We run a small spraying service and fix our own machines, and I want us to build a six-rotor crop-spraying drone for ourselves and for operators like us, about 200 a year. It carries 10 litres, puts out at least 2 litres a minute, and covers a strip at least 3 m wide with the nozzles 1 m above the crop. With a full tank it should hover for 9 minutes on no more than 4.1 kW. It has to run on the packs we already stock, two at a time: 22.2 V, 16 Ah, 76 x 190 x 63 mm, 1.95 kg each.

One person drives it to the field in a pickup, so packed it must fit 1.3 x 1.3 m of bed under a shelf at 500 mm, and get ready to fly without tools. Keep it under 20 kg with packs in and the tank empty. We fill through an upright 120 mm funnel. It works outdoors, wet, with chemicals on everything. Pilots drop it a bit, so a level landing at 1 m/s with a full tank mustn't bend anything. If one motor quits, it should still come down under control. A dead motor, a dead speed controller or a bent leg should be a field-edge job with hand tools.

Aim for a build cost of about $2,500 without packs. We're a small frame shop that machines metal and cuts sheet. We have no dust extraction for carbon, so we can't cut it or lay it up, and there are only two people on assembly.

# The design

## What 10 litres does to the arms

I plan for 15 kg with packs and an empty tank. Adding up the pieces in the materials below gives about 17 kg, so loads are worked at 27 kg full.

- Hover thrust per rotor: 27 x 9.81 / 6 = 44 N at 4,100 rpm.
- Full thrust at 6,000 rpm: 44 x (6,000/4,100)² = 94 N, taken as 95 N.
- Energy: 4.1 kW x 0.15 h = 615 Wh. Two packs in series hold 44.4 V x 16 Ah = 710 Wh.

## Getting 2 m of rotors into a pickup

| Choice | Taken | Rejected |
|---|---|---|
| Propeller | 610 mm: ideal hover power 2.1 kW, so the drive must be 51% efficient overall | 508 mm needs 2.5 kW ideal, or 61%. 711 mm blades overlap on rotors 700 mm apart |
| Packing | Outer arms swing sideways into a ring | Swung down, 419 mm of arm and mount hits the ground from a hinge at 360 mm. Swung up, it stands 779 mm high |
| Arm lock | Swing bolt, closed by hand, pulls two flanges together | A pin needs play: 0.1 mm over the 58 mm from pin to pivot is 0.7 mm at the rotor |
| Body plates | 3 mm phenolic laminate | We can't cut carbon. Aluminium adds about 0.9 kg |

Open, the motors stand on a 1,400 mm circle, 2,010 mm over the blades. Each hinge sits 320 mm from the centre and folds 116 degrees, which brings the motor circle to 833 mm. With the blades parked, the machine covers about 1.03 x 1.16 m. The satellite antenna stands at 544 mm, so its mast hinges forward. The propeller blades are then highest, at about 435 mm.

## Arm and hinge

The tubes are 30 x 1 mm aluminium. At full thrust the root clamp's retaining hole sees 95 N x 0.492 m = 47 Nm. That is 81 MPa on the net section, against a yield of about 240 MPa. The hole's notch and fatigue have yet to be worked out.

At the hinge the moment is 95 x 0.38 = 36 Nm. Tilting over the flange's 19 mm radius, it pulls 1,900 N. The pivot lies 25 mm to one side and the bolt 33 mm to the other, so the bolt takes 25/58 of that, 820 N. The rotor's own torque can add 2.8 / 0.058 = 48 N, which makes about 870 N. A wing nut at 0.9 Nm gives 0.9 / (0.2 x 0.005) = 900 N. The nut's foot sits in a 1.5 mm counterbore, and its wings must be pressed past a rubber stud, so it can't come off and swing out. It can lose its pull, though, before a wing meets the stud.

The pivot nut squeezes the bushes' flanges until folding takes 2 Nm. Whether that holds the folded arms under braking isn't worked out yet.

## Rotors

At about 82% drive efficiency, hover needs 4,100 x 0.82 / 6 / 429 rad/s = 1.3 Nm. The motor gives 1.5 Nm rated and 3 Nm peak. Full speed needs 1.3 x 2.14 = 2.8 Nm, too near the peak to trust without a thrust-stand test. We buy the stator and magnet ring and turn the base and bell. Two 698 bearings carry the 95 N: each may take about 180 N endwise.

With one motor dead, its opposite number idles and four rotors carry 66 N each, below the 95 N limit. Torque is then about 2 Nm, above the rating, so this is for landing only. For the same reason each arm is to have its own 60 A fuse, not in the model yet, and there is no main fuse, which would stop all six.

## Tank, packs and spray line

The tank hangs between the legs from two cross bars. The packs lie on a tray above it, under the body. The filler sits 248 mm ahead of the centre. The plate ends at 185 mm, so an upright 120 mm funnel clears it by 3 mm if centred.

The tank floor falls to a central sump. Liquid runs through filter, diaphragm pump and flow meter to a tee under the belly, and never enters the body. Two 110-degree tips at 1.3 L/min and 2 bar give 2.6 L/min, or 9 W of hydraulic power from a 25 W pump. They hang under the side motors, 1,450 mm apart. From 1 m up the fans reach 1.45 + 2 x 1.43 = 4.3 m.

## Landing at 1 m/s

The 18 x 1.5 mm legs lean out 22 degrees and work as springs, about 144 N/mm each if the hold of the cross bars is left out. Peak force is 1 m/s x √(574,000 N/m x 27 kg) = 3.9 kN, or 980 N a leg. At the upper socket that is 113 Nm and 380 MPa. 6061 would bend, so the legs are 7075, which yields near 480 MPa. The upper retaining hole, on the most strained side, could see 460 MPa and must move a quarter turn round the leg.

The same 113 Nm tips the leg socket over its outer edge, 18 mm from two of its M3 screws and 6 mm from the others. The far pair takes 113 / (2 x 0.018 + 2 x 0.006² / 0.018) = 2,800 N each and yields near 2,300 N. The bottom plate fares worse: half the moment to each side, over some 100 mm of 3 mm laminate, is 56,500 / (100 x 3² / 6) = 377 MPa, and phenolic breaks below 150. So a metal beam under the plate must join each left socket to its right one and take the moment across, with a wider foot and bigger screws, all sized together with the cross bars. It must leave the packs room to lift over their fences.

## Materials and processes at 200 a year

| Pieces | Material | Process and what it asks |
|---|---|---|
| Plates, deck, walls, tray | Phenolic laminate | Routed flat, under dust extraction that we must make sure of; inside corners rounded for the cutter |
| Clamps, hinge halves, motor mounts, lids, leg sockets, tees | 6061-T6 | Milled; inner radii to suit end mills; anodised |
| Arm tubes | 6061-T6 | Stock tube, sawn and drilled |
| Legs, skids, cross bars | 7075-T6 | Stock, sawn and drilled |
| Motor base, bell, clamp plate | 6061-T6 | Turned, drilled |
| Motor shaft | 420 stainless | Turned, hardened, ground |
| Tank | HDPE | Rotation moulded; 2 degree draft, 18 mm rounds |
| Tank fittings | HDPE | Turned, welded in |
| Cover | ASA | Vacuum formed; 4 degree draft |
| Nozzle shrouds | Acetal | Turned |

Propellers, controllers, pump, nozzles, avionics, plugs and standard fasteners are bought.

## Leads across a folding joint

A sleeved supply pair and a signal lead run inside each arm to the controller in the motor mount. Folding draws out 45 mm of lead. Four heat-set coils in the outer tube are to take it back; their life needs a folding test. The passages at root and hinge are 25 mm wide with chamfered mouths. The spray tube is tied under the side arms and bows below the hinge.

Peak draw is 6 x 48 = 288 A. At 20C, to be checked on their labels, the packs give 20 x 16 = 320 A. The main plugs' 300 A leaves 4%, before voltage sag, so the controllers must limit the draw.

## Building and mending

1. Leg sockets and distribution board go on the bottom plate, then arm roots, walls and posts. The board must be lacquered with polyurethane beforehand, its sockets and terminals masked.
2. Hinges, outer tubes and finished motors follow. The loom is drawn through and plugged in.
3. The top plate, deck, avionics and cover close the body. A slit foam seal is pressed into the lead slot from below, round its six leads. Butyl sealant closes the gaps round them, and those of about 2 mm between the walls' ends and the arm clamps.
4. Legs and skids go on, then tank, tray and pump as one unit, the nozzles, packs and propellers.

A controller is bonded to its lid and changed with it, on four M3 screws, so we supply the spares already bonded. On the two side arms the nozzle hangs from that lid and must be moved to the new one. Four M4 screws then free the motor. A bent leg comes out with its tank clamp, once its skid is off, its upper pinch screw is loose and its bar bolt and retaining screws are out. Packs are held by two straps, and pulling the plus plug isolates the machine.

## Check against the brief

| Target | Verdict |
|---|---|
| 10 L | To be tested: about 11 L to the brim by estimate |
| 2 L/min | To be tested: 2.6 by tip rating |
| 3 m strip | To be tested: 4.3 m by geometry, before downwash |
| 9 min at 4.1 kW | To be tested: needs 51% overall efficiency at 27 kg |
| Stocked packs | Met at nominal size: two side by side in series. The fences leave 1 mm lengthwise, so the stock must be measured |
| 1.3 x 1.3 x 0.5 m packed | Met: 1.03 x 1.16 x 0.44 m, blades parked and mast down. Holders must be added to keep the blades so |
| Ready without tools | Not yet met: the mast collar is turned by hand, but the arm locks wait for their cam levers, whose room and pull are to be tested |
| Under 20 kg | To be weighed: planned 15, estimated 17 |
| Funnel | Not shown: 3 mm clear, if it stands centred on the filler. A centring ring and the tank's moulding tolerance have to be worked out |
| Wet, chemicals | To be tested: vents in the walls or an open lead slot of 124 x 28 mm would let spray onto the board, so the walls have none, the slot is sealed round its leads and the board is to be lacquered. Folded, the hinges' open passages lead into the body and need seals round the loom. The motors are open; they and the heat of the closed body need the test |
| 1 m/s level landing | Missed on the sums above, as the leg sockets' M3 screws yield and the bottom plate breaks. Still to be tested: 380 MPa in the legs, with the hold of the cross bars left out; their M4 bolts, the leg sockets' screws and the bottom plate need the test too |
| One motor out | To be tested: thrust suffices, heading may be lost. The order of spin and the motor-out control must be settled first |
| Field repair | Met with hand tools, as spare controllers come bonded to their lids |
| 200 a year | The tank and cover need moulds; assembly hours to be tested |
| $2,500 | Not costed: parts and hours must be priced before release. Phenolic sheet, stock tube and standard fasteners serve it |

Weak spots, all still open:

- The folded arms interlock. Blades must be turned clear and the arms eased open together before one swings straight. One person has to try it.
- The lock has only about 3% in hand at full thrust, so the wing nuts must be tight. Hand tightening can miss by more than that, so a hand-closed cam lever with a catch, on spring washers that keep up its pull as the flanges wear, must replace the nut, set to 2 x 870 = 1,740 N; its room between the folded arms has to be worked out.
- Landing on one skid at 1 m/s puts about 540 MPa in two legs and bends them. I have to ask whether it must survive that, which takes stouter legs.

The model that follows still has the wing nuts and the narrow leg sockets with no beam between them, and the legs' upper retaining holes are still on the strained side. It also lacks the arm fuses, the blade holders, the hinge seals and the funnel's centring ring. I won't release it for building until all of these are put right.

design.py (build123d, millimetres) builds the pieces and their assembly, and ends with product, the parts list, where each made piece names the folder of its shop programs. Its other words: bodies: what moves as one, the first standing still; joins: how the copies of a body hold; joints: a tree, each at 0 in the pose drawn; stops: copies that meet at the end of a range; cables: drawn only; order: each copy with the way it comes from, and how far; show: about six seconds of the product at work; bends: pressed aside as the other moves; carries: the load of its use; yearly: how many are made in a year; spec: the ratings, loads, sizes and flows of such a product; drives: what moves each axis; tools: tool points with their payload; balances: it walks, flies, swims or balances; tolerances: datums, sizes and fits that matter, by piece. Part 1 of 4:

FILE: design.py
"""Folding six-rotor crop sprayer of the 10 litre class, folded for transport. The nose points to +y."""
from functools import cache
from math import acos, atan2, cos, degrees, hypot, radians, sin, sqrt, tan
from typing import NamedTuple

from build123d import *


# ---- layout
ARMS = range(6)  # anticlockwise from the right side arm
RED_ARM, SPRAY_ARMS = 1, (0, 3)
ARM_Z, HINGE_R, ARM_REACH, FOLD = 360, 320, 380, 116
BLADE_ANGLES = (-16, 53, 102, -18, 45, 112)  # parked propellers, from +x

PLATE_T, BODY_H, PLATE_SIDE, PLATE_CORNER, PLATE_ROUND = 3, 36, 185, 200, 4
FLOOR_Z, ROOF_Z = ARM_Z - BODY_H / 2, ARM_Z + BODY_H / 2
BELLY_Z, TOP_Z = FLOOR_Z - PLATE_T, ROOF_Z + PLATE_T
WALL_T, WALL_L, WALL_R, WALL_PLAY = 2, 146, 180, 0.2
POST_W, POST_SPAN, SPACER_D = 8, 118, 6
DECK_SIDE, DECK_GAP, DECK_POST_R, DECK_ROUND = 81, 1, 72, 6
DECK_SLOT, DECK_SLOT_Y = (34, 14), 48
LEAD_SLOT, LEAD_SLOT_Y = (124, 28), -142  # way for the leads; the spray lines stay outside the body
COVER_SIDE, COVER_CORNER, COVER_SKIRT, COVER_TOP, COVER_H, COVER_DRAFT = 105, 113, 12, 61, 27, 4
COVER_T, COVER_RIM_T, COVER_ROUND, COVER_RIM, COVER_EAR, COVER_EAR_R = 1.7, 1.9, 3.7, 3, 6, 113
COVER_EARS = (30, 150, 210, 330)
GASKET_T, GASKET_SET = 3, 2  # the cover screws seat on spacers of the set height

TUBE_D, TUBE_WALL, FIT, PASSAGE_D, PASSAGE_LEAD_IN = 30, 1, 0.1, 25, 1.5
SOCKET_WALL, SOCKET_FLAT, RIB_OUT, RIB_H, RIB_ROUND, RIB_BLEND = 3.3, 0.3, 10, 14, 2, 6.5
PINCH_OUT, PINCH_SEAT, PINCH_BACK, SLIT_W, SLIT_SAW, SLIT_IN = 6, 5, 6, 1.5, 50, 3
CLAMP_SLIT, LEG_SLIT, TEE_SLIT = 15, 12, 8  # the slits run on by so much, so that one screw draws these stiff sockets shut
STOP_R, STOP_L, STOP_FLOOR = 117, 12, 3
CLAMP_R, CLAMP_L, COLLAR_L, CLAMP_W, CLAMP_SCREW_Y, SCREW_EDGE, BLOCK_ROUND = 170, 26, 18, 50, 19.5, 6, 2
HINGE_L, HINGE_FLOOR, FLANGE_R, FIXED_FLANGE, OUTER_FLANGE = 48, 5, 19, 12, 8
HINGE_SCREWS = (8, 20)  # retaining screws, from the socket's mouth
LUG_L, RELIEF_ROUND = 12, 4.5
PIVOT_Y, PIVOT_D, KNUCKLE_R, KNUCKLE_FLAT, KNUCKLE_GAP, KNUCKLE_H, FORK_GAP = 25, 6, 7, 6.5, 0.3, 30, 17.6
HEEL_R, HEEL_OUT, NOTCH_L = 1.5, 5.5, 18  # the heel is the folded stop
BUSH_D, BUSH_L, BUSH_FLANGE, BUSH_T = 8, 8, 12, 1
BUSH_CHAMFER = BUSH_T  # clears the bend under the flange of a wrapped bush, ISO 3547
SLEEVE_T, SLEEVE_FIT, SLEEVE_PLAY, SLEEVE_PROUD, CONE_WASHER = 1, 0.03, 0.4, 0.6, (11, 5.3, 1.4)  # friction setting
EAR_Y, EAR_H, EAR_ROUND, LOCK_X, LOCK_Y = 41, 18, 4, 6.5, 33
BOLT_D, BOLT_L, EYE_D, EYE_W, EYE_PLAY = 5, 25, 12, 6, 0.3  # swing bolt DIN 444 B, M5 x 25
EYE_SPRING = (10, 5.3, 0.7)  # wave washer under the eye, as fitted; it keeps the open bolt where it is put
NUT_SPAN, NUT_H, NUT_BOSS, NUT_WING = 25, 13, (10, 8, 6.5), 2
NUT_SEAT, NUT_TURNS = (11, 1.5), 5  # the nut's foot sits in a counterbore, so a tight nut can't swing out
CATCH_X, CATCH_D, CATCH_H, CATCH_STEM = 18, 8, 3, (4, 3)  # a rubber stud that each wing must be pressed past, so the nut can't shake undone
MOUNT_MOUTH, MOUNT_BACK, MOUNT_FRONT, MOUNT_W, MOUNT_H, MOUNT_ROUND = -104, -58, 39, 54, 36, 5
MOUNT_BORE, MOUNT_WALL, MOUNT_ROOF, MOUNT_CORNER, MOUNT_BLEND = 44, 2.5, 3, 12, 6.5
MOUNT_PINCHES, MOUNT_SLIT, MOUNT_LUG, END_PANEL, END_PANEL_DEPTH = (7, 27), 20, 10, (36, 20, 5), 1
GROOVE, GROOVE_X, GROOVE_PITCH, GROOVES, GROOVE_DEPTH = (22, 3), -43, 6, 7, 1.5
LID_T, FIN_H, FIN_GAP, FIN_ROWS, LID_RIB, LID_EDGE, DRAIN_X, DRAIN_D = 2.5, 5.5, 4, (8.5, 14.5), 18.5, 4.5, 30, 3
ESC, ESC_X, ESC_SOCKETS, ESC_SOCKET_X, PLUG_IN = (60, 34, 15), -22, (14, 26, 14), -13, 5
POWER_PLUG, SIGNAL_PLUG, PHASE_PLUG, PHASE_PITCH = (21, 16, 8), (15, 8, 3), (5, 17), 6
POWER_LANE, SIGNAL_LANE = (3, 2), (3, 8.5)  # where the leads lie in the arm's section
COIL_X, COIL_R, COIL_PITCH, COIL_TURNS = 45, 5, 60, 4

# ---- motor, from the top of its mount
BASE_D, BASE_H, BASE_STEP_D, BASE_PCD, BASE_LIP, WIRE_X, WIRE_D, PHASE_D = 62, 10, 28, 35, 1.5, 21, 11, 3.5
STATOR_D, STATOR_BORE, STATOR_Z, STATOR_H, SLOTS, WINDING, AIR_GAP = 70, 24, 15, 15, 24, 3, 0.3
RING_D, MAGNET_T, MAGNET_W, POLES = 77.2, 1.5, 6, 28
SHAFT_D, BEARING_D, BEARING_W, BEARING_Z, BEARING_SPAN, LAND_D = 8, 19, 6, 0.2, 24, 16.5  # 698-2RS
JOURNAL_D, SHAFT_SEAT_D, BELL_PRESS = 7.98, 8.54, 0.04  # the inner rings slide on, and are bonded under preload; the bell's press seat is a step larger
PRELOAD_H = 0.8  # fitted height of the bearings' wave washer
SEAT_Z = BEARING_Z + BEARING_SPAN + BEARING_W
BELL_D, BELL_Z, BELL_RIM, BELL_CHAMFER, BELL_CROWN, BELL_ROOF, BELL_VENT_R = 79, 12, 34, 2.5, 38.5, 34.2, 31
BELL_SLOTS, BELL_SLOT, BELL_SLOT_R, BELL_SLOT_Z = 12, (14, 3), 36, 33
HUB_D, HUB_Z, PILOT_D, PILOT_H, PROP_PCD, COLLAR_D, PRESS, GLUE = 32, 43, 10, 5, 20, 11, 0.02, 0.06

# ---- propeller 24 x 8, woven carbon, bought balanced
PROP_HUB_D, PROP_HUB_H, PROP_DRAFT, PROP_EDGE, PROP_PLATE_D, PROP_PLATE_T = 38, 7, 2, 0.9, 34, 3
BLADE = [  # radius, leading edge, trailing edge, height of mid chord, angle, thickness, camber
    (10, 14, -14, 0, 0, 4.4, 0), (22, 15, -15, 0, 4, 4.4, 0), (38, 15.5, -17, -0.3, 14, 4.4, 0.4),
    (62, 18, -26, -0.5, 21, 4.3, 1.2), (95, 20, -32, 1, 18.5, 4, 1.6), (140, 20.5, -28, 4, 13, 3.6, 1.5),
    (180, 19.5, -22, 5, 10, 3.1, 1.2), (220, 17, -17.5, 2, 8.5, 2.6, 1), (260, 13, -13, -4, 7, 2.2, 0.6),
    (288, 9, -11, -8, 6.5, 1.9, 0.4), (305, 3, -10, -10.5, 6, 1.6, 0.2)]
CHORD_STEPS = (0, 0.04, 0.12, 0.25, 0.42, 0.6, 0.8, 1)

# ---- mast, from the top plate
MAST_Y, MAST_FOOT_D, MAST_FOOT_T, MAST_PCD, MAST_POST_D, MAST_POST_H = 147, 30, 3, 22, 12, 22
MAST_PIVOT_Z, MAST_PIN_D, MAST_PIN_L, TONGUE_T, TONGUE_W, TONGUE_PLAY, TONGUE_TOP = 16, 3, 10, 4.8, 7, 0.2, 24.5
MAST_THREAD, MAST_THREAD_TOP, MAST_COLLAR_D, MAST_SKIRT, MAST_GRIP, MAST_LIFT = 10, 50, 16, 8, 12, 11
MAST_D, MAST_ROD_Z, MAST_ROD_L, SEAT_BOSS, SEAT_DISC, ANTENNA = 5, 38, 108, (9, 14), (36, 2), (62, 13)
MAST_TIE_Z = 70
MAST_LEAD, MAST_LEAD_HOLE, SIGNAL_D = (-14, 124), 8, 2.5

SKID_X, SKID_D, SKID_L, FOAM_D, FOAM_BORE, FOAM_L, PLUG_T = 261, 20, 504, 30, 19.4, 178, 4
LEG_D, LEG_WALL, LEG_Y, LEG_ANGLE, LEG_L, LEG_FOOT, LEG_SCREW = 18, 1.5, 55, 22, 325, 12.5, 18
SKID_Z = FOAM_D / 2
LEG_SPAN = (BELLY_Z - SKID_Z) / cos(radians(LEG_ANGLE))
LEG_BLOCK, LEG_BLOCK_L, LEG_SOCKET_L, LEG_BOLTS = (38, 25), 16, 44, ((-4.5, 7.5), 14.5)
TEE_NECK, TEE_L, TEE_ROUND = 16, 44, 10
TANK_CLAMP_L, TANK_LUG, TANK_LUG_T, TANK_BOLT_Y = 12, 28, 12, 22
BAR, BAR_END = (12, 8), 6
BAR_Y = LEG_Y + TANK_LUG_T / 2 + BAR[0] / 2

# ---- tank and spray system
TANK_HALF, TANK_BACK, TANK_SHOULDER, NOSE_HALF, TANK_NOSE, TANK_CHIN = 155, -148, 85, 62, 310, 110
TANK_TOP, TANK_PARTING, TANK_WAIST, TANK_SUMP, SUMP_SCALE = 222, 196, 140, 78, 0.2
BEAD_Y, BEAD_R, BEAD_DEPTH = (-102, 0, 150), 20, 4  # stiffen the top
TANK_WALL, TANK_ROUND, TANK_DRAFT = 3, 18, 2
BOSS_X, BOSS_D, BOSS_T, BOSS_HOLE, BOSS_L, INSERT = 115, 40, 3, 20, 19, (7, 12)  # welded pads that spread the tank's weight into its roof
NECK_FLANGE, NECK_FLANGE_T, NECK_THREAD, NECK_WALL, NECK_CHAMFER = 4, 3, 6, 3, 2  # neck and bosses are welded in
FILLER_Y, FILLER_D, FILLER_H, FILLER_PITCH, FILLER_BORE = 248, 76, 20, 3, 62  # an upright 120 mm funnel clears the body
OUTLET_D, OUTLET_H, OUTLET_BORE, OUTLET_FLOOR, PORT_FACE = 40, 20, 14, 4, (17, 2)
CAP_WALL, CAP_DEPTH, CAP_RELIEF, CAP_TOP, VENT_D, SEAL_T, SEAL_SET = 4, 15, 5, 3, 6, 2, 1.6
PORT_D, PORT_PITCH = 9.73, 0.907  # G1/8
BARB_D, HOSE_D, SPRAY_HOSE_D, HOSE_END_L, CLIP_L = 6, 9, 6, 10, 5  # 6 x 9 hose on barbs up to the tee, 6 x 4 tube in push-in ports after it
BAR_Z = TANK_TOP + BOSS_T + BAR[1] / 2
BAR_BOLT_X = SKID_X - (BAR_Z - SKID_Z) * tan(radians(LEG_ANGLE)) - TANK_BOLT_Y / cos(radians(LEG_ANGLE))
TRAY_Z = BAR_Z + BAR[1] / 2
TRAY_TOP = TRAY_Z + PLATE_T
TRAY_W, TRAY_FRONT, TRAY_BACK, TONGUE_WIDE, TRAY_TAIL, TRAY_ROUND, TRAY_SCREW_X = 172, 140, -168, 100, -234, 8, 60
TRAY_SLOT, TRAY_SLOT_PITCH = (44, 8), 18
PACK, PACK_Y, STRAP_W, STRAP_T, STRAP_Y = (76, 190, 63), 25, 20, 1.5, (-30, 96)
PACK_PAD, PACK_PAD_Y = (150, 30, 2), (-54, 67)
FENCE, FENCE_L, FENCE_PAD, FENCE_PLAY, FENCE_SCREW = (15, 2), 120, 2, 0.5, (45, 9.5)  # padded angles that stop the packs at both ends
PACK_BASE = TRAY_TOP + PACK_PAD[2]
PUMP_X, PUMP_Y, PUMP_AXIS, PUMP_FEET, BARB_Z, BARB_OUT = -8, -142, 28, ((14, 44), 32), 22, 35
CAN_X, CAN_D, CAN_L, CAN_LEAD_X = 76, 44, 56, 94  # the pump's motor; its leads enter the can beside the end cap
FILTER_Y, FILTER_THREAD, FILTER_SHANK, FILTER_BARB, METER_X, METER_BARB, METER_SCREW_Y = -214, 12, 10, (24, 30), -64, 27, 9
SPLITTER_Y, SPLITTER_BARB, HOSE_DROP, HOLDER_X = -100, 22, 7, 104  # the tee and its branches hang under the bottom plate
FIXED_TIE_X, OUTER_TIE_X, HOSE_ANGLE, TIE_W, TIE_T = 256, 160, -45, 3.6, 1
BUFFER_D, BUFFER_H, BUFFER_PLATE, BUFFER_STUD, JAM_NUT, JAM_GAP = 20, 15, (19.4, 2), 18, (10, 3), 1  # the drop swings on rubber at 5 Hz, far under rotor speed
ROD_X, ROD_D, ROD_L, ROD_OFFSET, STUD_D, STUD_L, STUD_UP = 12, 10, 159, 13, 6, 20, 10
SHROUD_D, SHROUD_NECK, SHROUD_H, SHROUD_CONE, SHROUD_WALL = 52, 38, 50, 26, 2
NOZZLE_D, NOZZLE_TOP, NOZZLE_FLAT, NOZZLE_SCREW_Z, NOZZLE_L = 12, 12, 5, -10, 19  # a set screw on the flat keeps the fan along the arm

# ---- distribution board and avionics
BOARD_SIDE, BOARD_T, BOARD_LIFT, BOARD_SCREW_R, BOARD_ROUND, BOARD_HOLE = 58, 2, 5, 57, 4, 3.2
BOARD_SCREWS = (30, 150, 210, 330)
SOCKET_R, AUX_AT, MAIN_AT = 49, ((-7, 21), (7, 21)), ((-14, -8), (14, -8))
XT60_PITCH, XT60_HOLE, XT30_PITCH, XT30_HOLE = 7.2, 2.7, 5, 1.8
TERMINAL, TERMINAL_PINS, TERMINAL_PITCH, TERMINAL_HOLE, LUG_T, LUG_BARREL, LUG_REACH = (18, 18, 9), 7, 2.54, 1.6, 2, 7.5, 24
TERMINAL_LAND = 1.5  # minus copper reaches so far past the bare minus terminal, and keeps the unfused plus from under it
BOARD_Z = FLOOR_Z + BOARD_LIFT
BOARD_TOP = BOARD_Z + BOARD_T
CONTROLLER, PAD_T, RECEIVER, MODULE, AVIONICS_X = (40, 60, 17), 3, (24, 40, 10), (24, 36, 12), 42
REGULATOR, REGULATOR_Y, LAMP_AT = (47, 34, 24), 128, (0, -170)
LEAD_D, LEAD_Z, POLE_D, POLE_L, ARM_PLUG_L = 8, 364, 14, 56, 16

SOFT_PRESS = 0.08
PITCH = {3: 0.5, 4: 0.7, 5: 0.8, 6: 1}
CLEAR = {3: 3.4, 4: 4.5, 5: 5.5, 6: 6.6}
UP, DOWN = (0, 0, 1), (0, 0, -1)
ON_BASE = (Align.CENTER, Align.CENTER, Align.MIN)


# ======================================================================== shared features
class Drilled(NamedTuple):
    """A hole from a point on the surface. With a pitch it is tapped over its depth."""
    at: tuple
    along: tuple
    d: float
    depth: float
    pitch: float = 0
    blind: bool = False
    sink: float = 0
    ream: bool = False
    flat: bool = False

    @property
    def drill_depth(self):
        return self.depth + 4 * self.pitch * self.blind


def tapped(at, along, size, depth, blind=True):
    return Drilled(at, along, size, depth, PITCH[size], blind)


def clearance(at, along, size, depth, sunk=False):
    return Drilled(at, along, CLEAR[size], depth, sink=2.24 * size * sunk)


def polar(radius, angle, across=0):
    a = radians(angle)
    return radius * cos(a) - across * sin(a), radius * sin(a) + across * cos(a)


def lathe_section(points):
    with BuildSketch(Plane.XZ) as section:
        Polygon(*points, align=None)
    return section.sketch


def turned(points):
    """A solid of revolution about z from (radius, height) points."""
    with BuildPart() as solid:
        revolve(lathe_section(points), Axis.Z)
    return solid.part


def drill(holes):
    """Cuts these holes in the part that is being built."""
    tools = []
    for h in holes:
        r, core = h.d / 2, (h.d - h.pitch) / 2
        points = [(0, 0), (h.sink / 2, 0), (r, h.sink / 2 - r)] if h.sink else [(0, 0), (r, 0)]
        points += [(r, h.depth)] + [(core, h.depth), (core, h.drill_depth)] * bool(h.pitch and h.blind)
        points += [(0, h.drill_depth + core * tan(radians(31)) * (h.blind and not h.flat))]
        tools.append(Plane(h.at, z_dir=h.along).location * turned(points))
    add(tools, mode=Mode.SUBTRACT)


def ring(outside, bore, length):
    with BuildPart() as part:
        Cylinder(outside / 2, length, align=ON_BASE)
        Cylinder(bore / 2, length, align=ON_BASE, mode=Mode.SUBTRACT)
    return part.part


def case(size, radius=3):
    with BuildPart() as part:
        with BuildSketch():
            RectangleRounded(size[0], size[1], radius)
        extrude(amount=size[2])
        chamfer(part.edges().group_by(Axis.Z)[-1], 0.8)
    return part.part


def hexagon(side, corner=None, radius=0, turn=0):
    """Long sides between the arms, at this distance from the centre; corners cut off toward the arms."""
    with BuildSketch() as outline:
        RegularPolygon(side, 6, major_radius=False, rotation=turn)
        if corner:
            RegularPolygon(corner, 6, major_radius=False, rotation=30, mode=Mode.INTERSECT)
        if radius:
            fillet(outline.vertices(), radius)
    return outline.sketch


def across_x(x):
    return Plane.YZ.offset(x)


def socket_section(tube, sides=(1,), blend=RIB_BLEND):
    """A tube socket seen along its axis: a sleeve with flats for the retaining screws, and a pinch rib."""
    outside, reach = tube / 2 + SOCKET_WALL, tube / 2 + RIB_OUT
    with BuildSketch() as section:
        Circle(outside)
        Rectangle(4 * outside, 2 * (outside - SOCKET_FLAT), mode=Mode.INTERSECT)
        with Locations(*[(side * reach / 2, 0) for side in sides]):
            Rectangle(reach, RIB_H)
        fillet([v for v in section.vertices() if abs(abs(v.X) - reach) < 0.01], RIB_ROUND)
        fillet([v for v in section.vertices() if abs(abs(v.Y) - RIB_H / 2) < 0.01 and abs(hypot(v.X, v.Y) - outside) < 0.01], blend)
    return section.sketch


def pinch_holes(tube, x, side=1):
    """Spot face, clearance hole and thread of an M3 screw across the slit."""
    y, top = side * (tube / 2 + PINCH_OUT), tube / 2 + SOCKET_WALL
    return [Drilled((x, y, top), DOWN, 6, top - PINCH_SEAT, blind=True, flat=True),
            Drilled((x, y, PINCH_SEAT), DOWN, CLEAR[3], PINCH_SEAT - SLIT_W / 2),
            tapped((x, y, -SLIT_W / 2), DOWN, 3, RIB_H / 2 + 1, blind=False)]


def retaining_hole(tube, x):
    return tapped((x, 0, tube / 2 + SOCKET_WALL - SOCKET_FLAT), DOWN, 3, SOCKET_WALL, blind=False)


def slit_centre(tube):
    return tube / 2 - SLIT_IN + SLIT_SAW / 2


def saw_slit(tube, x0, x1=None, side=1):
    """The cut of the slitting saw, whose centre goes from x0 to x1."""
    with BuildSketch(Plane.XY.offset(-SLIT_W / 2)) as cut:
        with Locations((x0 if x1 is None else (x0 + x1) / 2, side * slit_centre(tube))):
            Circle(SLIT_SAW / 2) if x1 is None else SlotCenterToCenter(abs(x1 - x0), SLIT_SAW)
    extrude(cut.sketch, SLIT_W, mode=Mode.SUBTRACT)


def tube_bore(tube, mouth, floor):
    """The seat of a tube along x, with a lead-in."""
    r, depth = (tube + FIT) / 2, abs(mouth - floor)
    seat = turned([(0, 0), (r + 0.5, 0), (r, 0.5), (r, depth), (0, depth)])
    add(Plane((mouth, 0, 0), z_dir=(floor - mouth, 0, 0)).location * seat, mode=Mode.SUBTRACT)


def passage(x0, x1):
    with BuildSketch(across_x(x0)) as way:
        Circle(PASSAGE_D / 2)
    extrude(way.sketch, x1 - x0, mode=Mode.SUBTRACT)


def passage_lead_in(x, way):
    """Keeps the mouth's edge from chafing or nipping the loom."""
    r = PASSAGE_D / 2
    add(Plane((x, 0, 0), z_dir=(way, 0, 0)).location * turned([(0, 0), (r + PASSAGE_LEAD_IN, 0), (r, PASSAGE_LEAD_IN), (0, PASSAGE_LEAD_IN)]), mode=Mode.SUBTRACT)


def cut_tube(d, length, holes, wall=TUBE_WALL):
    with BuildPart() as tube:
        with BuildSketch(across_x(0)):
            Circle(d / 2)
            Circle(d / 2 - wall, mode=Mode.SUBTRACT)
        extrude(amount=length)
        drill(holes)
    return tube.part


def tube_holes(d, places):
    return [Drilled((x, 0, d / 2), DOWN, 3.2, 3) for x in places]


# ======================================================================== body
CLAMP_SCREW_X, STOP_SCREW_X = CLAMP_R + SCREW_EDGE, STOP_R + STOP_L / 2
ROOT_POINTS = [polar(r, 60 * k, s * CLAMP_SCREW_Y) for k in ARMS for r in (CLAMP_SCREW_X, STOP_SCREW_X) for s in (-1, 1)]
POST_POINTS = [polar(WALL_R - POST_W / 2, 30 + 60 * k, s * POST_SPAN / 2) for k in ARMS for s in (-1, 1)]
DECK_POINTS = [polar(DECK_POST_R, 30 + 60 * k) for k in ARMS]
COVER_POINTS = [polar(COVER_EAR_R, a) for a in COVER_EARS]
BOARD_POINTS = [polar(BOARD_SCREW_R, a) for a in BOARD_SCREWS]
MAST_POINTS = [polar(MAST_PCD / 2, a) for a in (30, 150, 270)]
LEG_TOP_X = SKID_X - LEG_SPAN * sin(radians(LEG_ANGLE))
CORNERS = [(1, -1), (1, 1), (-1, 1), (-1, -1)]
LEG_POINTS = [(sx * (LEG_TOP_X + out), sy * LEG_Y + s * LEG_BOLTS[1]) for sx, sy in CORNERS for out in LEG_BOLTS[0] for s in (-1, 1)]


def plate_holes(points, size=3, sunk=False, thick=PLATE_T):
    return [clearance((x, y, thick), DOWN, size, thick, sunk) for x, y in points]


def slots(size, points):
    with BuildSketch() as cuts:
        with Locations(*points):
            SlotOverall(*size)
    return cuts.sketch


def plate(outline, holes, thick=PLATE_T):
    with BuildPart() as part:
        extrude(outline, thick)
        drill(holes)
    return part.part


TOP_HOLES = (plate_holes(ROOT_POINTS + POST_POINTS, sunk=True) + plate_holes(COVER_POINTS + [(x, y + MAST_Y) for x, y in MAST_POINTS])
             + [Drilled((*MAST_LEAD, PLATE_T), DOWN, MAST_LEAD_HOLE, PLATE_T)])
BOTTOM_HOLES = plate_holes(ROOT_POINTS + POST_POINTS + DECK_POINTS + COVER_POINTS + BOARD_POINTS + LEG_POINTS)
DECK_HOLES = plate_holes(DECK_POINTS)
WALL_HOLES = plate_holes([(-POST_SPAN / 2, 0), (POST_SPAN / 2, 0)], thick=WALL_T)


def top_outline():
    return hexagon(PLATE_SIDE, PLATE_CORNER, PLATE_ROUND) - hexagon(DECK_SIDE + DECK_GAP, radius=DECK_ROUND + DECK_GAP)


def bottom_outline():
    return hexagon(PLATE_SIDE, PLATE_CORNER, PLATE_ROUND) - slots(LEAD_SLOT, [(0, LEAD_SLOT_Y)])


def deck_outline():
    return hexagon(DECK_SIDE, radius=DECK_ROUND) - slots(DECK_SLOT, [(0, DECK_SLOT_Y), (0, -DECK_SLOT_Y)])


def wall_outline():
    with BuildSketch() as outline:
        RectangleRounded(WALL_L, BODY_H - WALL_PLAY, 1)
    return outline.sketch


def make_top_plate():
    return plate(top_outline(), TOP_HOLES)


def make_bottom_plate():
    return plate(bottom_outline(), BOTTOM_HOLES)


def make_deck():
    return plate(deck_outline(), DECK_HOLES)


def make_side_wall():
    return plate(wall_outline(), WALL_HOLES, WALL_T)


PLATE_THREAD = 8.5
END_HOLES = [tapped((0, 0, 0), UP, 3, PLATE_THREAD), tapped((0, 0, BODY_H), DOWN, 3, PLATE_THREAD)]
WALL_POST_HOLES = END_HOLES + [tapped((POST_W / 2, 0, BODY_H / 2), (-1, 0, 0), 3, POST_W, blind=False)]


def make_wall_post():
    with BuildPart() as post:
        Box(POST_W, POST_W, BODY_H, align=ON_BASE)
        drill(WALL_POST_HOLES)
    return post.part


def make_spacer_post():
    """Hexagonal, so that a spanner holds it against its screws."""
    with BuildPart() as post:
        extrude(hexagon(SPACER_D / 2), BODY_H)
        drill(END_HOLES)
    return post.part


def cover_body(inset=0):
    """The faceted dome from the top plate's level, less an even inset."""
    slope = (COVER_H - COVER_SKIRT) / (COVER_SIDE - COVER_TOP)
    lean, low, top = tan(radians(COVER_DRAFT)), -5, COVER_H - COVER_ROUND
    crown = COVER_TOP - COVER_ROUND * (hypot(1, slope) - 1) / slope
    with BuildPart() as dome:
        ConvexPolyhedron([(v.X, v.Y, z) for z in (low, COVER_H) for v in hexagon(*(r - COVER_ROUND - (z - COVER_SKIRT / 2) * lean for r in (COVER_SIDE, COVER_CORNER))).vertices()])
        ConvexPolyhedron([(v.X, v.Y, z) for z in (low, top) for v in hexagon(crown + (top - z) / slope).vertices()], mode=Mode.INTERSECT)
        offset(amount=COVER_ROUND - inset, kind=Kind.ARC)
    return dome.part


def cover_outline():
    with BuildSketch() as outline:
        add(hexagon(COVER_SIDE + COVER_RIM, COVER_CORNER + COVER_RIM, 6))
        for angle in COVER_EARS:
            with Locations(polar(COVER_EAR_R - COVER_EAR, angle)):
                SlotCenterToCenter(2 * COVER_EAR, 2 * COVER_EAR, rotation=angle)
        fillet([v for v in outline.vertices() if any(hypot(v.X - x, v.Y - y) < 1.5 * COVER_EAR and hypot(v.X, v.Y) < COVER_EAR_R - 1 for x, y in COVER_POINTS)], 2.5)
    return outline.sketch


COVER_HOLES = [clearance((x, y, GASKET_SET + COVER_RIM_T), DOWN, 3, COVER_RIM_T) for x, y in COVER_POINTS]


def make_cover():
    with BuildPart() as cover:
        add(cover_body())
        split(bisect_by=Plane.XY.offset(GASKET_SET))
        extrude(Pos(0, 0, GASKET_SET) * cover_outline(), COVER_RIM_T)
        add(cover_body(COVER_T), mode=Mode.SUBTRACT)
        drill(COVER_HOLES)
    return cover.part


def gasket_outline():
    with BuildSketch() as outline:
        add(cover_outline())
        add(hexagon(COVER_SIDE - COVER_RIM, COVER_CORNER - COVER_RIM, 3), mode=Mode.SUBTRACT)
        with Locations(*COVER_POINTS):
            Circle(SPACER_D / 2 + 0.1, mode=Mode.SUBTRACT)
    return outline.sketch


def make_cover_gasket():
    with BuildPart() as gasket:
        extrude(gasket_outline(), GASKET_T)
    return gasket.part


# Where the battery, pump, flow meter and lamp leads cross the lead slot, from its centre: point, way and diameter
SEAL_LEADS = [((22, -1, 1), (0.4, -0.7, -0.65), LEAD_D), ((40, -1, 1), (0.4, -0.7, -0.65), LEAD_D),
              ((-50, 0, 0), (-0.4, -0.7, -1), SIGNAL_D), ((-42, 0, 0), (-0.4, -0.7, -1), SIGNAL_D),
              ((-30, 0, 0), (-0.4, 0, -1), SIGNAL_D), ((-13, -2, 3), (0, -0.6, -1), SIGNAL_D)]
SEAL_PLAY = 2.5  # filled with sealant
SEAL_HOLES = [Drilled(tuple(Vector(at) - Vector(way) * 15), way, d + SEAL_PLAY, 40) for at, way, d in SEAL_LEADS]


def make_slot_seal():
    """Fills the lead slot inside its grommet. A knife slit to each hole lets it go round the leads."""
    with BuildPart() as seal:
        with BuildSketch():
            SlotOverall(*(size - 2 for size in LEAD_SLOT))
        extrude(amount=PLATE_T)
        drill(SEAL_HOLES)
    return seal.part


# ======================================================================== arms: x runs outward along the tube
def block_section():
    with BuildSketch() as section:
        RectangleRounded(CLAMP_W, BODY_H, BLOCK_ROUND)
    return section.sketch


def plate_threads(x):
    return [tapped((x, s * CLAMP_SCREW_Y, up * BODY_H / 2), (0, 0, -up), 3, PLATE_THREAD) for up in (1, -1) for s in (-1, 1)]


CLAMP_MOUTH = CLAMP_R + CLAMP_L + COLLAR_L
CLAMP_PINCH_X = CLAMP_MOUTH - PINCH_BACK
CLAMP_HOLES = plate_threads(CLAMP_SCREW_X) + pinch_holes(TUBE_D, CLAMP_PINCH_X) + [retaining_hole(TUBE_D, CLAMP_PINCH_X)]
STOP_HOLES = plate_threads(STOP_SCREW_X)


def make_root_clamp():
    with BuildPart() as clamp:
        extrude(across_x(CLAMP_R) * block_section(), CLAMP_L)
        extrude(across_x(CLAMP_R + CLAMP_L) * socket_section(TUBE_D), COLLAR_L)
        tube_bore(TUBE_D, CLAMP_MOUTH, CLAMP_R)
        saw_slit(TUBE_D, CLAMP_PINCH_X, CLAMP_PINCH_X - CLAMP_SLIT)
        drill(CLAMP_HOLES)
    return clamp.part


def make_root_stop():
    with BuildPart() as stop:
        extrude(across_x(STOP_R) * block_section(), STOP_L)
        tube_bore(TUBE_D, STOP_R + STOP_L, STOP_R + STOP_FLOOR)
        passage(STOP_R, STOP_R + STOP_L)
        passage_lead_in(STOP_R, 1)
        drill(STOP_HOLES)
    return stop.part


FIXED_TUBE_X = STOP_R + STOP_FLOOR
FIXED_TUBE_L = HINGE_R - HINGE_FLOOR - FIXED_TUBE_X
FIXED_TUBE_HOLES = tube_holes(TUBE_D, [CLAMP_PINCH_X - FIXED_TUBE_X] + [HINGE_R - HINGE_L + x - FIXED_TUBE_X for x in HINGE_SCREWS])
MOUNT_FLOOR, MOUNT_SCREW_X = MOUNT_MOUTH + MOUNT_BORE, MOUNT_MOUTH + sum(MOUNT_PINCHES) / 2
OUTER_TUBE_L = ARM_REACH + MOUNT_FLOOR - HINGE_FLOOR
OUTER_TUBE_HOLES = tube_holes(TUBE_D, [HINGE_L - x - HINGE_FLOOR for x in HINGE_SCREWS] + [ARM_REACH + MOUNT_SCREW_X - HINGE_FLOOR])


def make_fixed_tube():
    return cut_tube(TUBE_D, FIXED_TUBE_L, FIXED_TUBE_HOLES)


def make_outer_tube():
    return cut_tube(TUBE_D, OUTER_TUBE_L, OUTER_TUBE_HOLES)


# ---- hinge halves: they meet at x = 0; way is -1 for the fixed half and 1 for the outer one
NOTCH_Y = PIVOT_Y - KNUCKLE_R - KNUCKLE_GAP
HEEL = polar(KNUCKLE_R + KNUCKLE_GAP - HEEL_R, 270 - FOLD, -HEEL_OUT)
PIVOT_SIDE = {-1: PIVOT_Y + KNUCKLE_R, 1: PIVOT_Y + HEEL[1] + HEEL_R}
FLANGE_T = {-1: FIXED_FLANGE, 1: OUTER_FLANGE}
EYE_SLOT_Y = {-1: -LOCK_Y + EYE_D / 2 + 0.5, 1: -LOCK_Y + BOLT_D / 2}
EYE_SLOT_Z = {-1: (-EYE_W / 2 - EYE_SPRING[2], EYE_W / 2), 1: (-(EYE_W + EYE_PLAY) / 2, (EYE_W + EYE_PLAY) / 2)}
CATCH_HOLE = Drilled((CATCH_X, -TUBE_D / 2 - SOCKET_WALL, 0), (0, 1, 0), CATCH_STEM[0], SOCKET_WALL + 0.5)
TONGUE_Z = (-FORK_GAP / 2 + BUSH_T, FORK_GAP / 2 - SLEEVE_PLAY - SLEEVE_T - BUSH_T)
SLEEVE_Z, PIVOT_HEAD_Z = TONGUE_Z[1] + BUSH_T, KNUCKLE_H / 2 + SLEEVE_PROUD


def flange_section(way):
    with BuildSketch() as section:
        Circle(FLANGE_R)
        Rectangle(EAR_Y, EAR_H, align=(Align.MAX, Align.CENTER))
        Rectangle(PIVOT_SIDE[way], KNUCKLE_H, align=(Align.MIN, Align.CENTER))
        fillet(section.vertices().group_by(Axis.X)[0], EAR_ROUND)
        fillet([v for v in section.vertices() if abs(hypot(v.X, v.Y) - FLANGE_R) < 0.01], RIB_BLEND)
    return section.sketch


def knuckle_edge(way):
    """The knuckle's working edge, seen from above, from its flat round to the outer side."""
    start = (-way * sqrt(KNUCKLE_R ** 2 - KNUCKLE_FLAT ** 2), PIVOT_Y - KNUCKLE_FLAT)
    with BuildLine() as edge:
        if way < 0:
            ThreePointArc(start, (KNUCKLE_R, PIVOT_Y), (0, PIVOT_SIDE[way]))
        else:
            normal = degrees(atan2(HEEL[1], HEEL[0]) + acos((KNUCKLE_R - HEEL_R) / hypot(*HEEL)))
            on_knuckle, on_heel = Vector(0, PIVOT_Y) + polar(KNUCKLE_R, normal), Vector(0, PIVOT_Y) + HEEL + polar(HEEL_R, normal)
            ThreePointArc(start, (-KNUCKLE_R, PIVOT_Y), on_knuckle)
            Line(on_knuckle, on_heel)
            RadiusArc(on_heel, (HEEL[0], PIVOT_SIDE[way]), HEEL_R)
            Line((HEEL[0], PIVOT_SIDE[way]), (0, PIVOT_SIDE[way]))
    return edge.wire()


def knuckle_plan(way):
    edge = knuckle_edge(way)
    low, high = sorted((edge @ 0, edge @ 1), key=lambda p: p.Y)
    with BuildSketch() as plan:
        with BuildLine():
            add(edge)
            Polyline(high, (0, low.Y), low)
        make_face()
    return plan.sketch


def rib_relief(way):
    """Takes the pinch rib away between the flange and the lug."""
    start, end = FLANGE_T[way], HINGE_L - LUG_L
    with BuildSketch() as relief:
        with Locations((way * (start + end) / 2, NOTCH_Y + LUG_L)):
            RectangleRounded(end - start, 2 * LUG_L, RELIEF_ROUND)
    return relief.sketch


def hinge_holes(way):
    holes = pinch_holes(TUBE_D, way * (HINGE_L - PINCH_BACK)) + [retaining_hole(TUBE_D, way * (HINGE_L - x)) for x in HINGE_SCREWS]
    if way > 0:
        return holes + [Drilled((0, PIVOT_Y, TONGUE_Z[1]), DOWN, BUSH_D, TONGUE_Z[1] - TONGUE_Z[0], ream=True),
                        Drilled((OUTER_FLANGE, -LOCK_Y, 0), (-1, 0, 0), *NUT_SEAT, blind=True, flat=True), CATCH_HOLE]
    return holes + [Drilled((0, PIVOT_Y, KNUCKLE_H / 2), DOWN, PIVOT_D, KNUCKLE_H, ream=True),
                    Drilled((0, PIVOT_Y, KNUCKLE_H / 2), DOWN, BUSH_D, (KNUCKLE_H - FORK_GAP) / 2, ream=True),
                    Drilled((-LOCK_X, -LOCK_Y, EAR_H / 2), DOWN, BOLT_D - PRESS, EAR_H, ream=True)]


def hinge_half(way):
    with BuildPart() as half:
        extrude(across_x(0) * flange_section(way), way * FLANGE_T[way])
        extrude(across_x(way * FLANGE_T[way]) * socket_section(TUBE_D), way * (HINGE_L - FLANGE_T[way]))
        extrude(knuckle_plan(way), KNUCKLE_H / 2, both=True)
        extrude(rib_relief(way), FLANGE_R, both=True, mode=Mode.SUBTRACT)
        with Locations((0, NOTCH_Y, 0)):
            if way < 0:  # the fork
                Box(2 * NOTCH_L, KNUCKLE_H, FORK_GAP, align=(Align.CENTER, Align.MIN, Align.CENTER), mode=Mode.SUBTRACT)
            else:  # the tongue
                for z, side in zip(TONGUE_Z, (Align.MAX, Align.MIN)):
                    with Locations((0, 0, z)):
                        Box(2 * NOTCH_L, KNUCKLE_H, KNUCKLE_H, align=(Align.CENTER, Align.MIN, side), mode=Mode.SUBTRACT)
        low, high = EYE_SLOT_Z[way]
        with Locations((0, EYE_SLOT_Y[way], low)):
            Box(2 * NOTCH_L, EAR_Y, high - low, align=(Align.CENTER, Align.MAX, Align.MIN), mode=Mode.SUBTRACT)
        tube_bore(TUBE_D, way * HINGE_L, way * HINGE_FLOOR)
        passage(0, way * HINGE_L)
        passage_lead_in(0, way)
        saw_slit(TUBE_D, way * (HINGE_L - PINCH_BACK))
        drill(hinge_holes(way))
        if way > 0:  # both mouths of the bushes' seat
            chamfer([e for e in half.edges().filter_by(GeomType.CIRCLE) if abs(e.radius - BUSH_D / 2) < 0.01 and abs(e.arc_center.Y - PIVOT_Y) < 0.01], BUSH_CHAMFER)
    return half.part


def make_fixed_hinge():
    return hinge_half(-1)


def make_outer_hinge():
    return hinge_half(1)


SLEEVE_L, SLEEVE_R = PIVOT_HEAD_Z - SLEEVE_Z, (BUSH_D - SLEEVE_FIT) / 2
SLEEVE_PROFILE = [(SLEEVE_R - 0.2, SLEEVE_L), (SLEEVE_R, SLEEVE_L - 0.2), (SLEEVE_R, SLEEVE_T), (BUSH_FLANGE / 2, SLEEVE_T), (BUSH_FLANGE / 2, 0)]


def make_friction_sleeve():
    """Slides in the fork's upper lug, so that the pivot nut squeezes the bushes' flanges. The nut is set until the arm takes 2 Nm to fold."""
    return turned([(PIVOT_D / 2, SLEEVE_L), *SLEEVE_PROFILE, (PIVOT_D / 2, 0)])


# ---- motor mount: the origin lies on the tube's axis, under the motor's
def mount_outline():
    with BuildSketch() as outline:
        with Locations(((MOUNT_BACK + MOUNT_FRONT) / 2, 0)):
            Rectangle(MOUNT_FRONT - MOUNT_BACK, MOUNT_W)
        fillet(outline.vertices().group_by(Axis.X)[-1], MOUNT_ROUND)
    return outline.sketch


def mount_cavity():
    with BuildSketch() as cavity:
        with Locations(((MOUNT_BACK + MOUNT_FRONT) / 2, 0)):
            Rectangle(MOUNT_FRONT - MOUNT_BACK - 2 * MOUNT_WALL, MOUNT_W - 2 * MOUNT_WALL)
        chamfer(cavity.vertices(), MOUNT_CORNER)
        fillet(cavity.vertices(), MOUNT_BLEND)
    return cavity.sketch


def lug_reliefs():
    """Part the pinch ribs into a lug for each screw."""
    with BuildSketch() as reliefs:
        with Locations(*[(x + MOUNT_LUG, side * (NOTCH_Y + MOUNT_LUG)) for x, side in PINCH_POINTS]):
            RectangleRounded(MOUNT_LUG, 2 * MOUNT_LUG, RELIEF_ROUND)
    return reliefs.sketch


def end_panel():
    with BuildSketch(across_x(MOUNT_FRONT)) as panel:
        RectangleRounded(*END_PANEL)
    return panel.sketch


GROOVE_ROWS = [(k - (GROOVES - 1) / 2) * GROOVE_PITCH for k in range(GROOVES)]
MOTOR_POINTS = [polar(BASE_PCD / 2, 45 + 90 * k) for k in range(4)]
LID_POINTS = [(x, s * (MOUNT_W / 2 - LID_EDGE)) for x in (MOUNT_BACK + LID_EDGE, MOUNT_FRONT - LID_EDGE) for s in (-1, 1)]
PINCH_POINTS = [(MOUNT_MOUTH + x, side) for x in MOUNT_PINCHES for side in (-1, 1)]
MOUNT_HOLES = ([h for x, side in PINCH_POINTS for h in pinch_holes(TUBE_D, x, side)] + [retaining_hole(TUBE_D, MOUNT_SCREW_X)]
               + [clearance((x, y, MOUNT_H / 2), DOWN, 4, MOUNT_ROOF) for x, y in MOTOR_POINTS]
               + [Drilled((0, 0, MOUNT_H / 2), DOWN, 14, MOUNT_ROOF), Drilled((WIRE_X, 0, MOUNT_H / 2), DOWN, WIRE_D, MOUNT_ROOF)]
               + [tapped((x, y, -MOUNT_H / 2), UP, 3, PLATE_THREAD) for x, y in LID_POINTS])


def make_motor_mount():
    with BuildPart() as mount:
        extrude(mount_outline(), MOUNT_H / 2, both=True)
        extrude(across_x(MOUNT_MOUTH) * socket_section(TUBE_D, (-1, 1)), MOUNT_BACK - MOUNT_MOUTH)
        extrude(lug_reliefs(), MOUNT_H / 2, both=True, mode=Mode.SUBTRACT)
        extrude(end_panel(), -END_PANEL_DEPTH, mode=Mode.SUBTRACT)
        extrude(Pos(0, 0, -MOUNT_H / 2) * mount_cavity(), MOUNT_H - MOUNT_ROOF, mode=Mode.SUBTRACT)
        extrude(Pos(0, 0, MOUNT_H / 2) * slots(GROOVE, [(GROOVE_X, y) for y in GROOVE_ROWS]), -GROOVE_DEPTH, mode=Mode.SUBTRACT)
        tube_bore(TUBE_D, MOUNT_MOUTH, MOUNT_FLOOR)
        passage(MOUNT_FLOOR, MOUNT_BACK + 2 * MOUNT_WALL)
        for side in (-1, 1):
            saw_slit(TUBE_D, MOUNT_MOUTH, MOUNT_MOUTH + MOUNT_SLIT, side)
        drill(MOUNT_HOLES)
    return mount.part


LID_H = LID_T + FIN_H
LID_HOLES = ([clearance((x, y, -LID_T), UP, 3, LID_T) for x, y in LID_POINTS]
             + [tapped((ROD_X, 0, -LID_H), UP, STUD_D, LID_H, blind=False), Drilled((DRAIN_X, 0, -LID_H), UP, DRAIN_D, LID_H)])


def make_mount_lid():
    """The speed controller's heat sink; it also carries the nozzle rod, and a hole drains the bay."""
    with BuildPart() as lid:
        extrude(mount_outline(), -LID_H)
        with Locations(*[(0, s * y, -LID_T) for y in FIN_ROWS for s in (-1, 1)]):
            Box(-4 * MOUNT_BACK, FIN_GAP, FIN_H, align=(Align.CENTER, Align.CENTER, Align.MAX), mode=Mode.SUBTRACT)
        with Locations(*[(0, s * (LID_RIB + MOUNT_W / 2), -LID_T) for s in (-1, 1)]):
            Box(-4 * MOUNT_BACK, MOUNT_W, FIN_H, align=(Align.CENTER, Align.CENTER, Align.MAX), mode=Mode.SUBTRACT)
        drill(LID_HOLES)
    return lid.part


# ======================================================================== motor and propeller
BASE_TOP, STATOR_SEAT = SEAT_Z + BASE_LIP, (STATOR_BORE - GLUE / 2) / 2
BASE_OUTSIDE = [(BASE_D / 2 - 0.5, 0), (BASE_D / 2, 0.5), (BASE_D / 2, BASE_H - 1), (BASE_D / 2 - 1, BASE_H), (BASE_STEP_D / 2, BASE_H),
                (BASE_STEP_D / 2, STATOR_Z), (STATOR_SEAT, STATOR_Z), (STATOR_SEAT, BASE_TOP - 0.5), (STATOR_SEAT - 0.5, BASE_TOP)]
BASE_INSIDE = [(BEARING_D / 2 + 0.4, 0), (BEARING_D / 2, 0.4), (BEARING_D / 2, SEAT_Z), (LAND_D / 2, SEAT_Z), (LAND_D / 2, BASE_TOP)]
BASE_HOLES = [tapped((x, y, 0), UP, 4, BASE_H, blind=False) for x, y in MOTOR_POINTS] + [Drilled((WIRE_X, 0, 0), UP, WIRE_D, BASE_H)]
RING_SEAT, RING_TOP, BELL_BORE = (RING_D + GLUE) / 2, STATOR_Z + STATOR_H, (SHAFT_SEAT_D - BELL_PRESS) / 2
BELL_OUTSIDE = [(BELL_D / 2, BELL_Z), (BELL_D / 2, BELL_RIM), (BELL_D / 2 - BELL_CHAMFER, BELL_RIM + BELL_CHAMFER), (HUB_D / 2, BELL_CROWN),
                (HUB_D / 2, HUB_Z - 0.5), (HUB_D / 2 - 0.5, HUB_Z)]
BELL_INSIDE = [(RING_SEAT + 0.3, BELL_Z), (RING_SEAT, BELL_Z + 0.3), (RING_SEAT, RING_TOP), (STATOR_D / 2 + 0.5, RING_TOP), (STATOR_D / 2 + 0.5, BELL_ROOF)]
PROP_POINTS = [polar(PROP_PCD / 2, 45 + 90 * k) for k in range(4)]
BELL_HOLES = ([tapped((x, y, HUB_Z), DOWN, 3, HUB_Z - BELL_ROOF, blind=False) for x, y in PROP_POINTS]
              + [Drilled((*polar(BELL_VENT_R, 45 * k), BELL_CROWN), DOWN, 3, BELL_CROWN - BELL_ROOF) for k in range(8)])
SHAFT_STEP = BELL_ROOF + 0.5
SHAFT_PROFILE = [(JOURNAL_D / 2 - 0.3, BEARING_Z), (JOURNAL_D / 2, BEARING_Z + 0.5), (JOURNAL_D / 2, SHAFT_STEP), (SHAFT_SEAT_D / 2, SHAFT_STEP + 0.7), (SHAFT_SEAT_D / 2, HUB_Z),
                 (PILOT_D / 2, HUB_Z), (PILOT_D / 2, HUB_Z + PILOT_H - 0.5), (PILOT_D / 2 - 0.5, HUB_Z + PILOT_H)]
SHAFT_HOLE = tapped((0, 0, BEARING_Z), UP, 4, 10.5)
BEARING_SPACER = (BEARING_D - 0.1, LAND_D, BEARING_SPAN - BEARING_W)
SHAFT_COLLAR = (COLLAR_D, SHAFT_D + 0.1, BELL_ROOF - SEAT_Z - PRELOAD_H)


def make_motor_base():
    with BuildPart() as base:
        revolve(lathe_section(BASE_OUTSIDE + BASE_INSIDE[::-1]), Axis.Z)
        drill(BASE_HOLES)
    return base.part


def make_motor_bell():
    """With its magnet ring and shaft in, it is balanced to G6.3 with epoxy putty under the roof."""
    with BuildPart() as bell:
        revolve(lathe_section(BELL_OUTSIDE + [(BELL_BORE + 0.4, HUB_Z), (BELL_BORE, HUB_Z - 0.4), (BELL_BORE, BELL_ROOF)] + BELL_INSIDE[::-1]), Axis.Z)
        with BuildSketch(Plane.XY.offset(BELL_SLOT_Z)):
            with PolarLocations(BELL_SLOT_R, BELL_SLOTS):
                SlotOverall(*BELL_SLOT, rotation=90)
        extrude(amount=BELL_CROWN - BELL_SLOT_Z, mode=Mode.SUBTRACT)
        drill(BELL_HOLES)
    return bell.part


def make_motor_shaft():
    """Its head takes the thrust from the bell and centres the propeller."""
    with BuildPart() as shaft:
        revolve(lathe_section([(0, BEARING_Z), *SHAFT_PROFILE, (0, HUB_Z + PILOT_H)]), Axis.Z)
        drill([SHAFT_HOLE])
    return shaft.part


def make_bearing_spacer():
    return ring(*BEARING_SPACER)


def make_shaft_collar():
    return ring(*SHAFT_COLLAR)


def make_stator():
    with BuildPart() as stator:
        with BuildSketch():
            Circle(STATOR_D / 2)
            with PolarLocations(STATOR_D / 2, SLOTS):
                Rectangle(4, 1.6, mode=Mode.SUBTRACT)
            Circle(STATOR_BORE / 2, mode=Mode.SUBTRACT)
        extrude(amount=STATOR_H)
        with BuildSketch(Plane.XY.offset(-WINDING)):
            with PolarLocations(STATOR_D / 2 - 6, SLOTS, start_angle=180 / SLOTS):
                Rectangle(7, 5)
        extrude(amount=STATOR_H + 2 * WINDING)
    return stator.part


def make_magnet_ring():
    with BuildPart() as rotor:
        with BuildSketch():
            Circle(RING_D / 2)
            Circle(STATOR_D / 2 + AIR_GAP + MAGNET_T - 0.1, mode=Mode.SUBTRACT)
            with PolarLocations(STATOR_D / 2 + AIR_GAP + MAGNET_T / 2, POLES):
                Rectangle(MAGNET_T, MAGNET_W)
        extrude(amount=STATOR_H)
    return rotor.part


def blade_line(row, side, hand):
    """A spline along a section's upper face (side 1), mean line (0) or lower face (-1), from the leading edge."""
    x, lead, trail, height, angle, thick, camber = row
    points = []
    for u in CHORD_STEPS:
        mean = height + (0.5 - u) * (lead - trail) * tan(radians(angle)) + 4 * camber * u * (1 - u)
        half = PROP_EDGE / 2 + (thick - PROP_EDGE) / 2 * 2.6 * sqrt(u) * (1 - u)
        points.append(Vector(x, hand * (lead - u * (lead - trail)), mean + side * half))
    return Edge.make_spline(points, parameters=list(CHORD_STEPS))

def blade_section(row, hand):
    upper, lower = blade_line(row, 1, hand), blade_line(row, -1, hand)
    return Face(Wire([upper, Edge.make_line(upper @ 1, lower @ 1), lower, Edge.make_line(lower @ 0, upper @ 0)]))


PROP_HOLES = plate_holes(PROP_POINTS, thick=PROP_HUB_H) + [Drilled((0, 0, PROP_HUB_H), DOWN, PILOT_D + PRESS, PROP_HUB_H)]
PROP_HOLES = [h._replace(at=(*h.at[:2], PROP_HUB_H / 2)) for h in PROP_HOLES]


def propeller(hand):
    """Hand 1 lifts when it turns anticlockwise."""
    with BuildPart() as blade:
        loft([blade_section(row, hand) for row in BLADE])
    r, h = PROP_HUB_D / 2, PROP_HUB_H / 2
    face = r - h * tan(radians(PROP_DRAFT))
    with BuildPart() as part:
        revolve(Rot(0, 0, 90) * lathe_section([(0, -h), (face, -h), (r, 0), (face, h), (0, h)]), Axis.Z)
        with PolarLocations(0, 2):
            add(blade.part)
        drill(PROP_HOLES)
    return part.part


def make_propeller_ccw():
    return propeller(1)


def make_propeller_cw():
    return propeller(-1)


PROP_PLATE_PROFILE = [(PROP_PLATE_D / 2, 0), (PROP_PLATE_D / 2, PROP_PLATE_T - 1), (PROP_PLATE_D / 2 - 1, PROP_PLATE_T)]
PROP_PLATE_HOLES, PROP_PLATE_BORE = plate_holes(PROP_POINTS, thick=PROP_PLATE_T), 4


def make_propeller_plate():
    with BuildPart() as part:
        revolve(lathe_section([(PROP_PLATE_BORE / 2, 0), *PROP_PLATE_PROFILE, (PROP_PLATE_BORE / 2, PROP_PLATE_T)]), Axis.Z)
        drill(PROP_PLATE_HOLES)
    return part.part


# ======================================================================== mast
MAST_BASE_PROFILE = [(MAST_FOOT_D / 2, 0), (MAST_FOOT_D / 2, MAST_FOOT_T - 0.5), (MAST_FOOT_D / 2 - 0.5, MAST_FOOT_T), (MAST_POST_D / 2, MAST_FOOT_T),
                     (MAST_POST_D / 2, MAST_POST_H - 0.3), (MAST_POST_D / 2 - 0.3, MAST_POST_H)]
MAST_BASE_HOLES = plate_holes(MAST_POINTS, thick=MAST_FOOT_T) + [Drilled((MAST_POST_D / 2, 0, MAST_PIVOT_Z), (-1, 0, 0), MAST_PIN_D - PRESS, MAST_POST_D, ream=True)]
TONGUE_END = TONGUE_W / 2 - TONGUE_PLAY
KNUCKLE_HOLES = [Drilled((TONGUE_T / 2, 0, MAST_PIVOT_Z), (-1, 0, 0), MAST_PIN_D + 0.1, TONGUE_T),
                 Drilled((0, 0, MAST_THREAD_TOP), DOWN, MAST_D + 0.1, MAST_THREAD_TOP - MAST_ROD_Z, blind=True)]
COLLAR_LOW, COLLAR_HIGH = MAST_POST_H - MAST_SKIRT, MAST_POST_H + MAST_GRIP
MAST_COLLAR_PROFILE = [(MAST_COLLAR_D / 2 - 0.5, COLLAR_LOW), (MAST_COLLAR_D / 2, COLLAR_LOW + 0.5), (MAST_COLLAR_D / 2, COLLAR_HIGH - 2), (MAST_COLLAR_D / 2 - 2, COLLAR_HIGH)]
MAST_COLLAR_INSIDE = [(MAST_POST_D / 2 + 0.05, COLLAR_LOW), (MAST_POST_D / 2 + 0.05, MAST_POST_H), (MAST_THREAD / 2, MAST_POST_H)]
SEAT_H, SEAT_DEPTH = SEAT_BOSS[1] + SEAT_DISC[1], 12
SEAT_PROFILE = [(SEAT_BOSS[0] / 2 - 1, 0), (SEAT_BOSS[0] / 2, 1), (SEAT_BOSS[0] / 2, SEAT_BOSS[1]), (SEAT_DISC[0] / 2, SEAT_BOSS[1]), (SEAT_DISC[0] / 2, SEAT_H)]
SEAT_HOLE = Drilled((0, 0, 0), UP, MAST_D + 0.1, SEAT_DEPTH, blind=True)


def make_mast_base():
    """The back and the floor of its slot stop the mast upright and flat."""
    with BuildPart() as base:
        revolve(lathe_section([(0, 0), *MAST_BASE_PROFILE, (0, MAST_POST_H)]), Axis.Z)
        with Locations((0, -TONGUE_W / 2, MAST_PIVOT_Z - TONGUE_W / 2)):
            Box(TONGUE_T + TONGUE_PLAY, MAST_POST_D, MAST_POST_H, align=(Align.CENTER, Align.MIN, Align.MIN), mode=Mode.SUBTRACT)
        drill(MAST_BASE_HOLES)
    return base.part


def tongue_outline():
    with BuildSketch(Plane.YZ) as outline:
        with Locations((0, MAST_PIVOT_Z - TONGUE_END)):
            Rectangle(TONGUE_W, TONGUE_TOP - MAST_PIVOT_Z + TONGUE_END, align=(Align.CENTER, Align.MIN))
        fillet(outline.vertices().group_by(Axis.Y)[0], TONGUE_END)
    return outline.sketch


def make_mast_knuckle():
    """M10 x 1 for the collar."""
    r = MAST_THREAD / 2
    with BuildPart() as knuckle:
        revolve(lathe_section([(0, TONGUE_TOP), (r, TONGUE_TOP), (r, MAST_THREAD_TOP - 0.8), (r - 0.8, MAST_THREAD_TOP), (0, MAST_THREAD_TOP)]), Axis.Z)
        extrude(tongue_outline(), TONGUE_T / 2, both=True)
        drill(KNUCKLE_HOLES)
    return knuckle.part


def make_mast_collar():
    return turned(MAST_COLLAR_PROFILE + [(MAST_THREAD / 2, COLLAR_HIGH)] + MAST_COLLAR_INSIDE[::-1])


def make_mast_rod():
    with BuildPart() as rod:
        Cylinder(MAST_D / 2, MAST_ROD_L, align=ON_BASE)
    return rod.part


def make_antenna_seat():
    with BuildPart() as seat:
        revolve(lathe_section([(0, 0), *SEAT_PROFILE, (0, SEAT_H)]), Axis.Z)
        drill([SEAT_HOLE])
    return seat.part


# ======================================================================== landing gear: x runs along the leg
LEG_SOCKET_FLOOR = LEG_SPAN - LEG_FOOT - LEG_L
LEG_SLIT_X, TEE_SLIT_X = LEG_SOCKET_L - PINCH_BACK / 2, TEE_L - PINCH_BACK / 2
LEG_SEAT = Plane((0, 0, 0), x_dir=(sin(radians(LEG_ANGLE)), 0, cos(radians(LEG_ANGLE))), z_dir=(cos(radians(LEG_ANGLE)), 0, -sin(radians(LEG_ANGLE))))
LEG_SEAT_HOLES = [tapped(tuple(LEG_SEAT.from_local_coords((out, s * LEG_BOLTS[1]))), tuple(LEG_SEAT.z_dir), 3, PLATE_THREAD) for out in LEG_BOLTS[0] for s in (-1, 1)]
LEG_SOCKET_HOLES = pinch_holes(LEG_D, LEG_SOCKET_L - PINCH_BACK) + [retaining_hole(LEG_D, LEG_SOCKET_FLOOR + LEG_SCREW)]
TEE_HOLES = (pinch_holes(LEG_D, TEE_L - PINCH_BACK) + [retaining_hole(LEG_D, LEG_FOOT + LEG_SCREW)]
             + [clearance((0, 0, LEG_BLOCK[1] / 2), DOWN, 3, LEG_BLOCK[1])])
LEG_HOLES = tube_holes(LEG_D, [LEG_SCREW, LEG_L - LEG_SCREW])
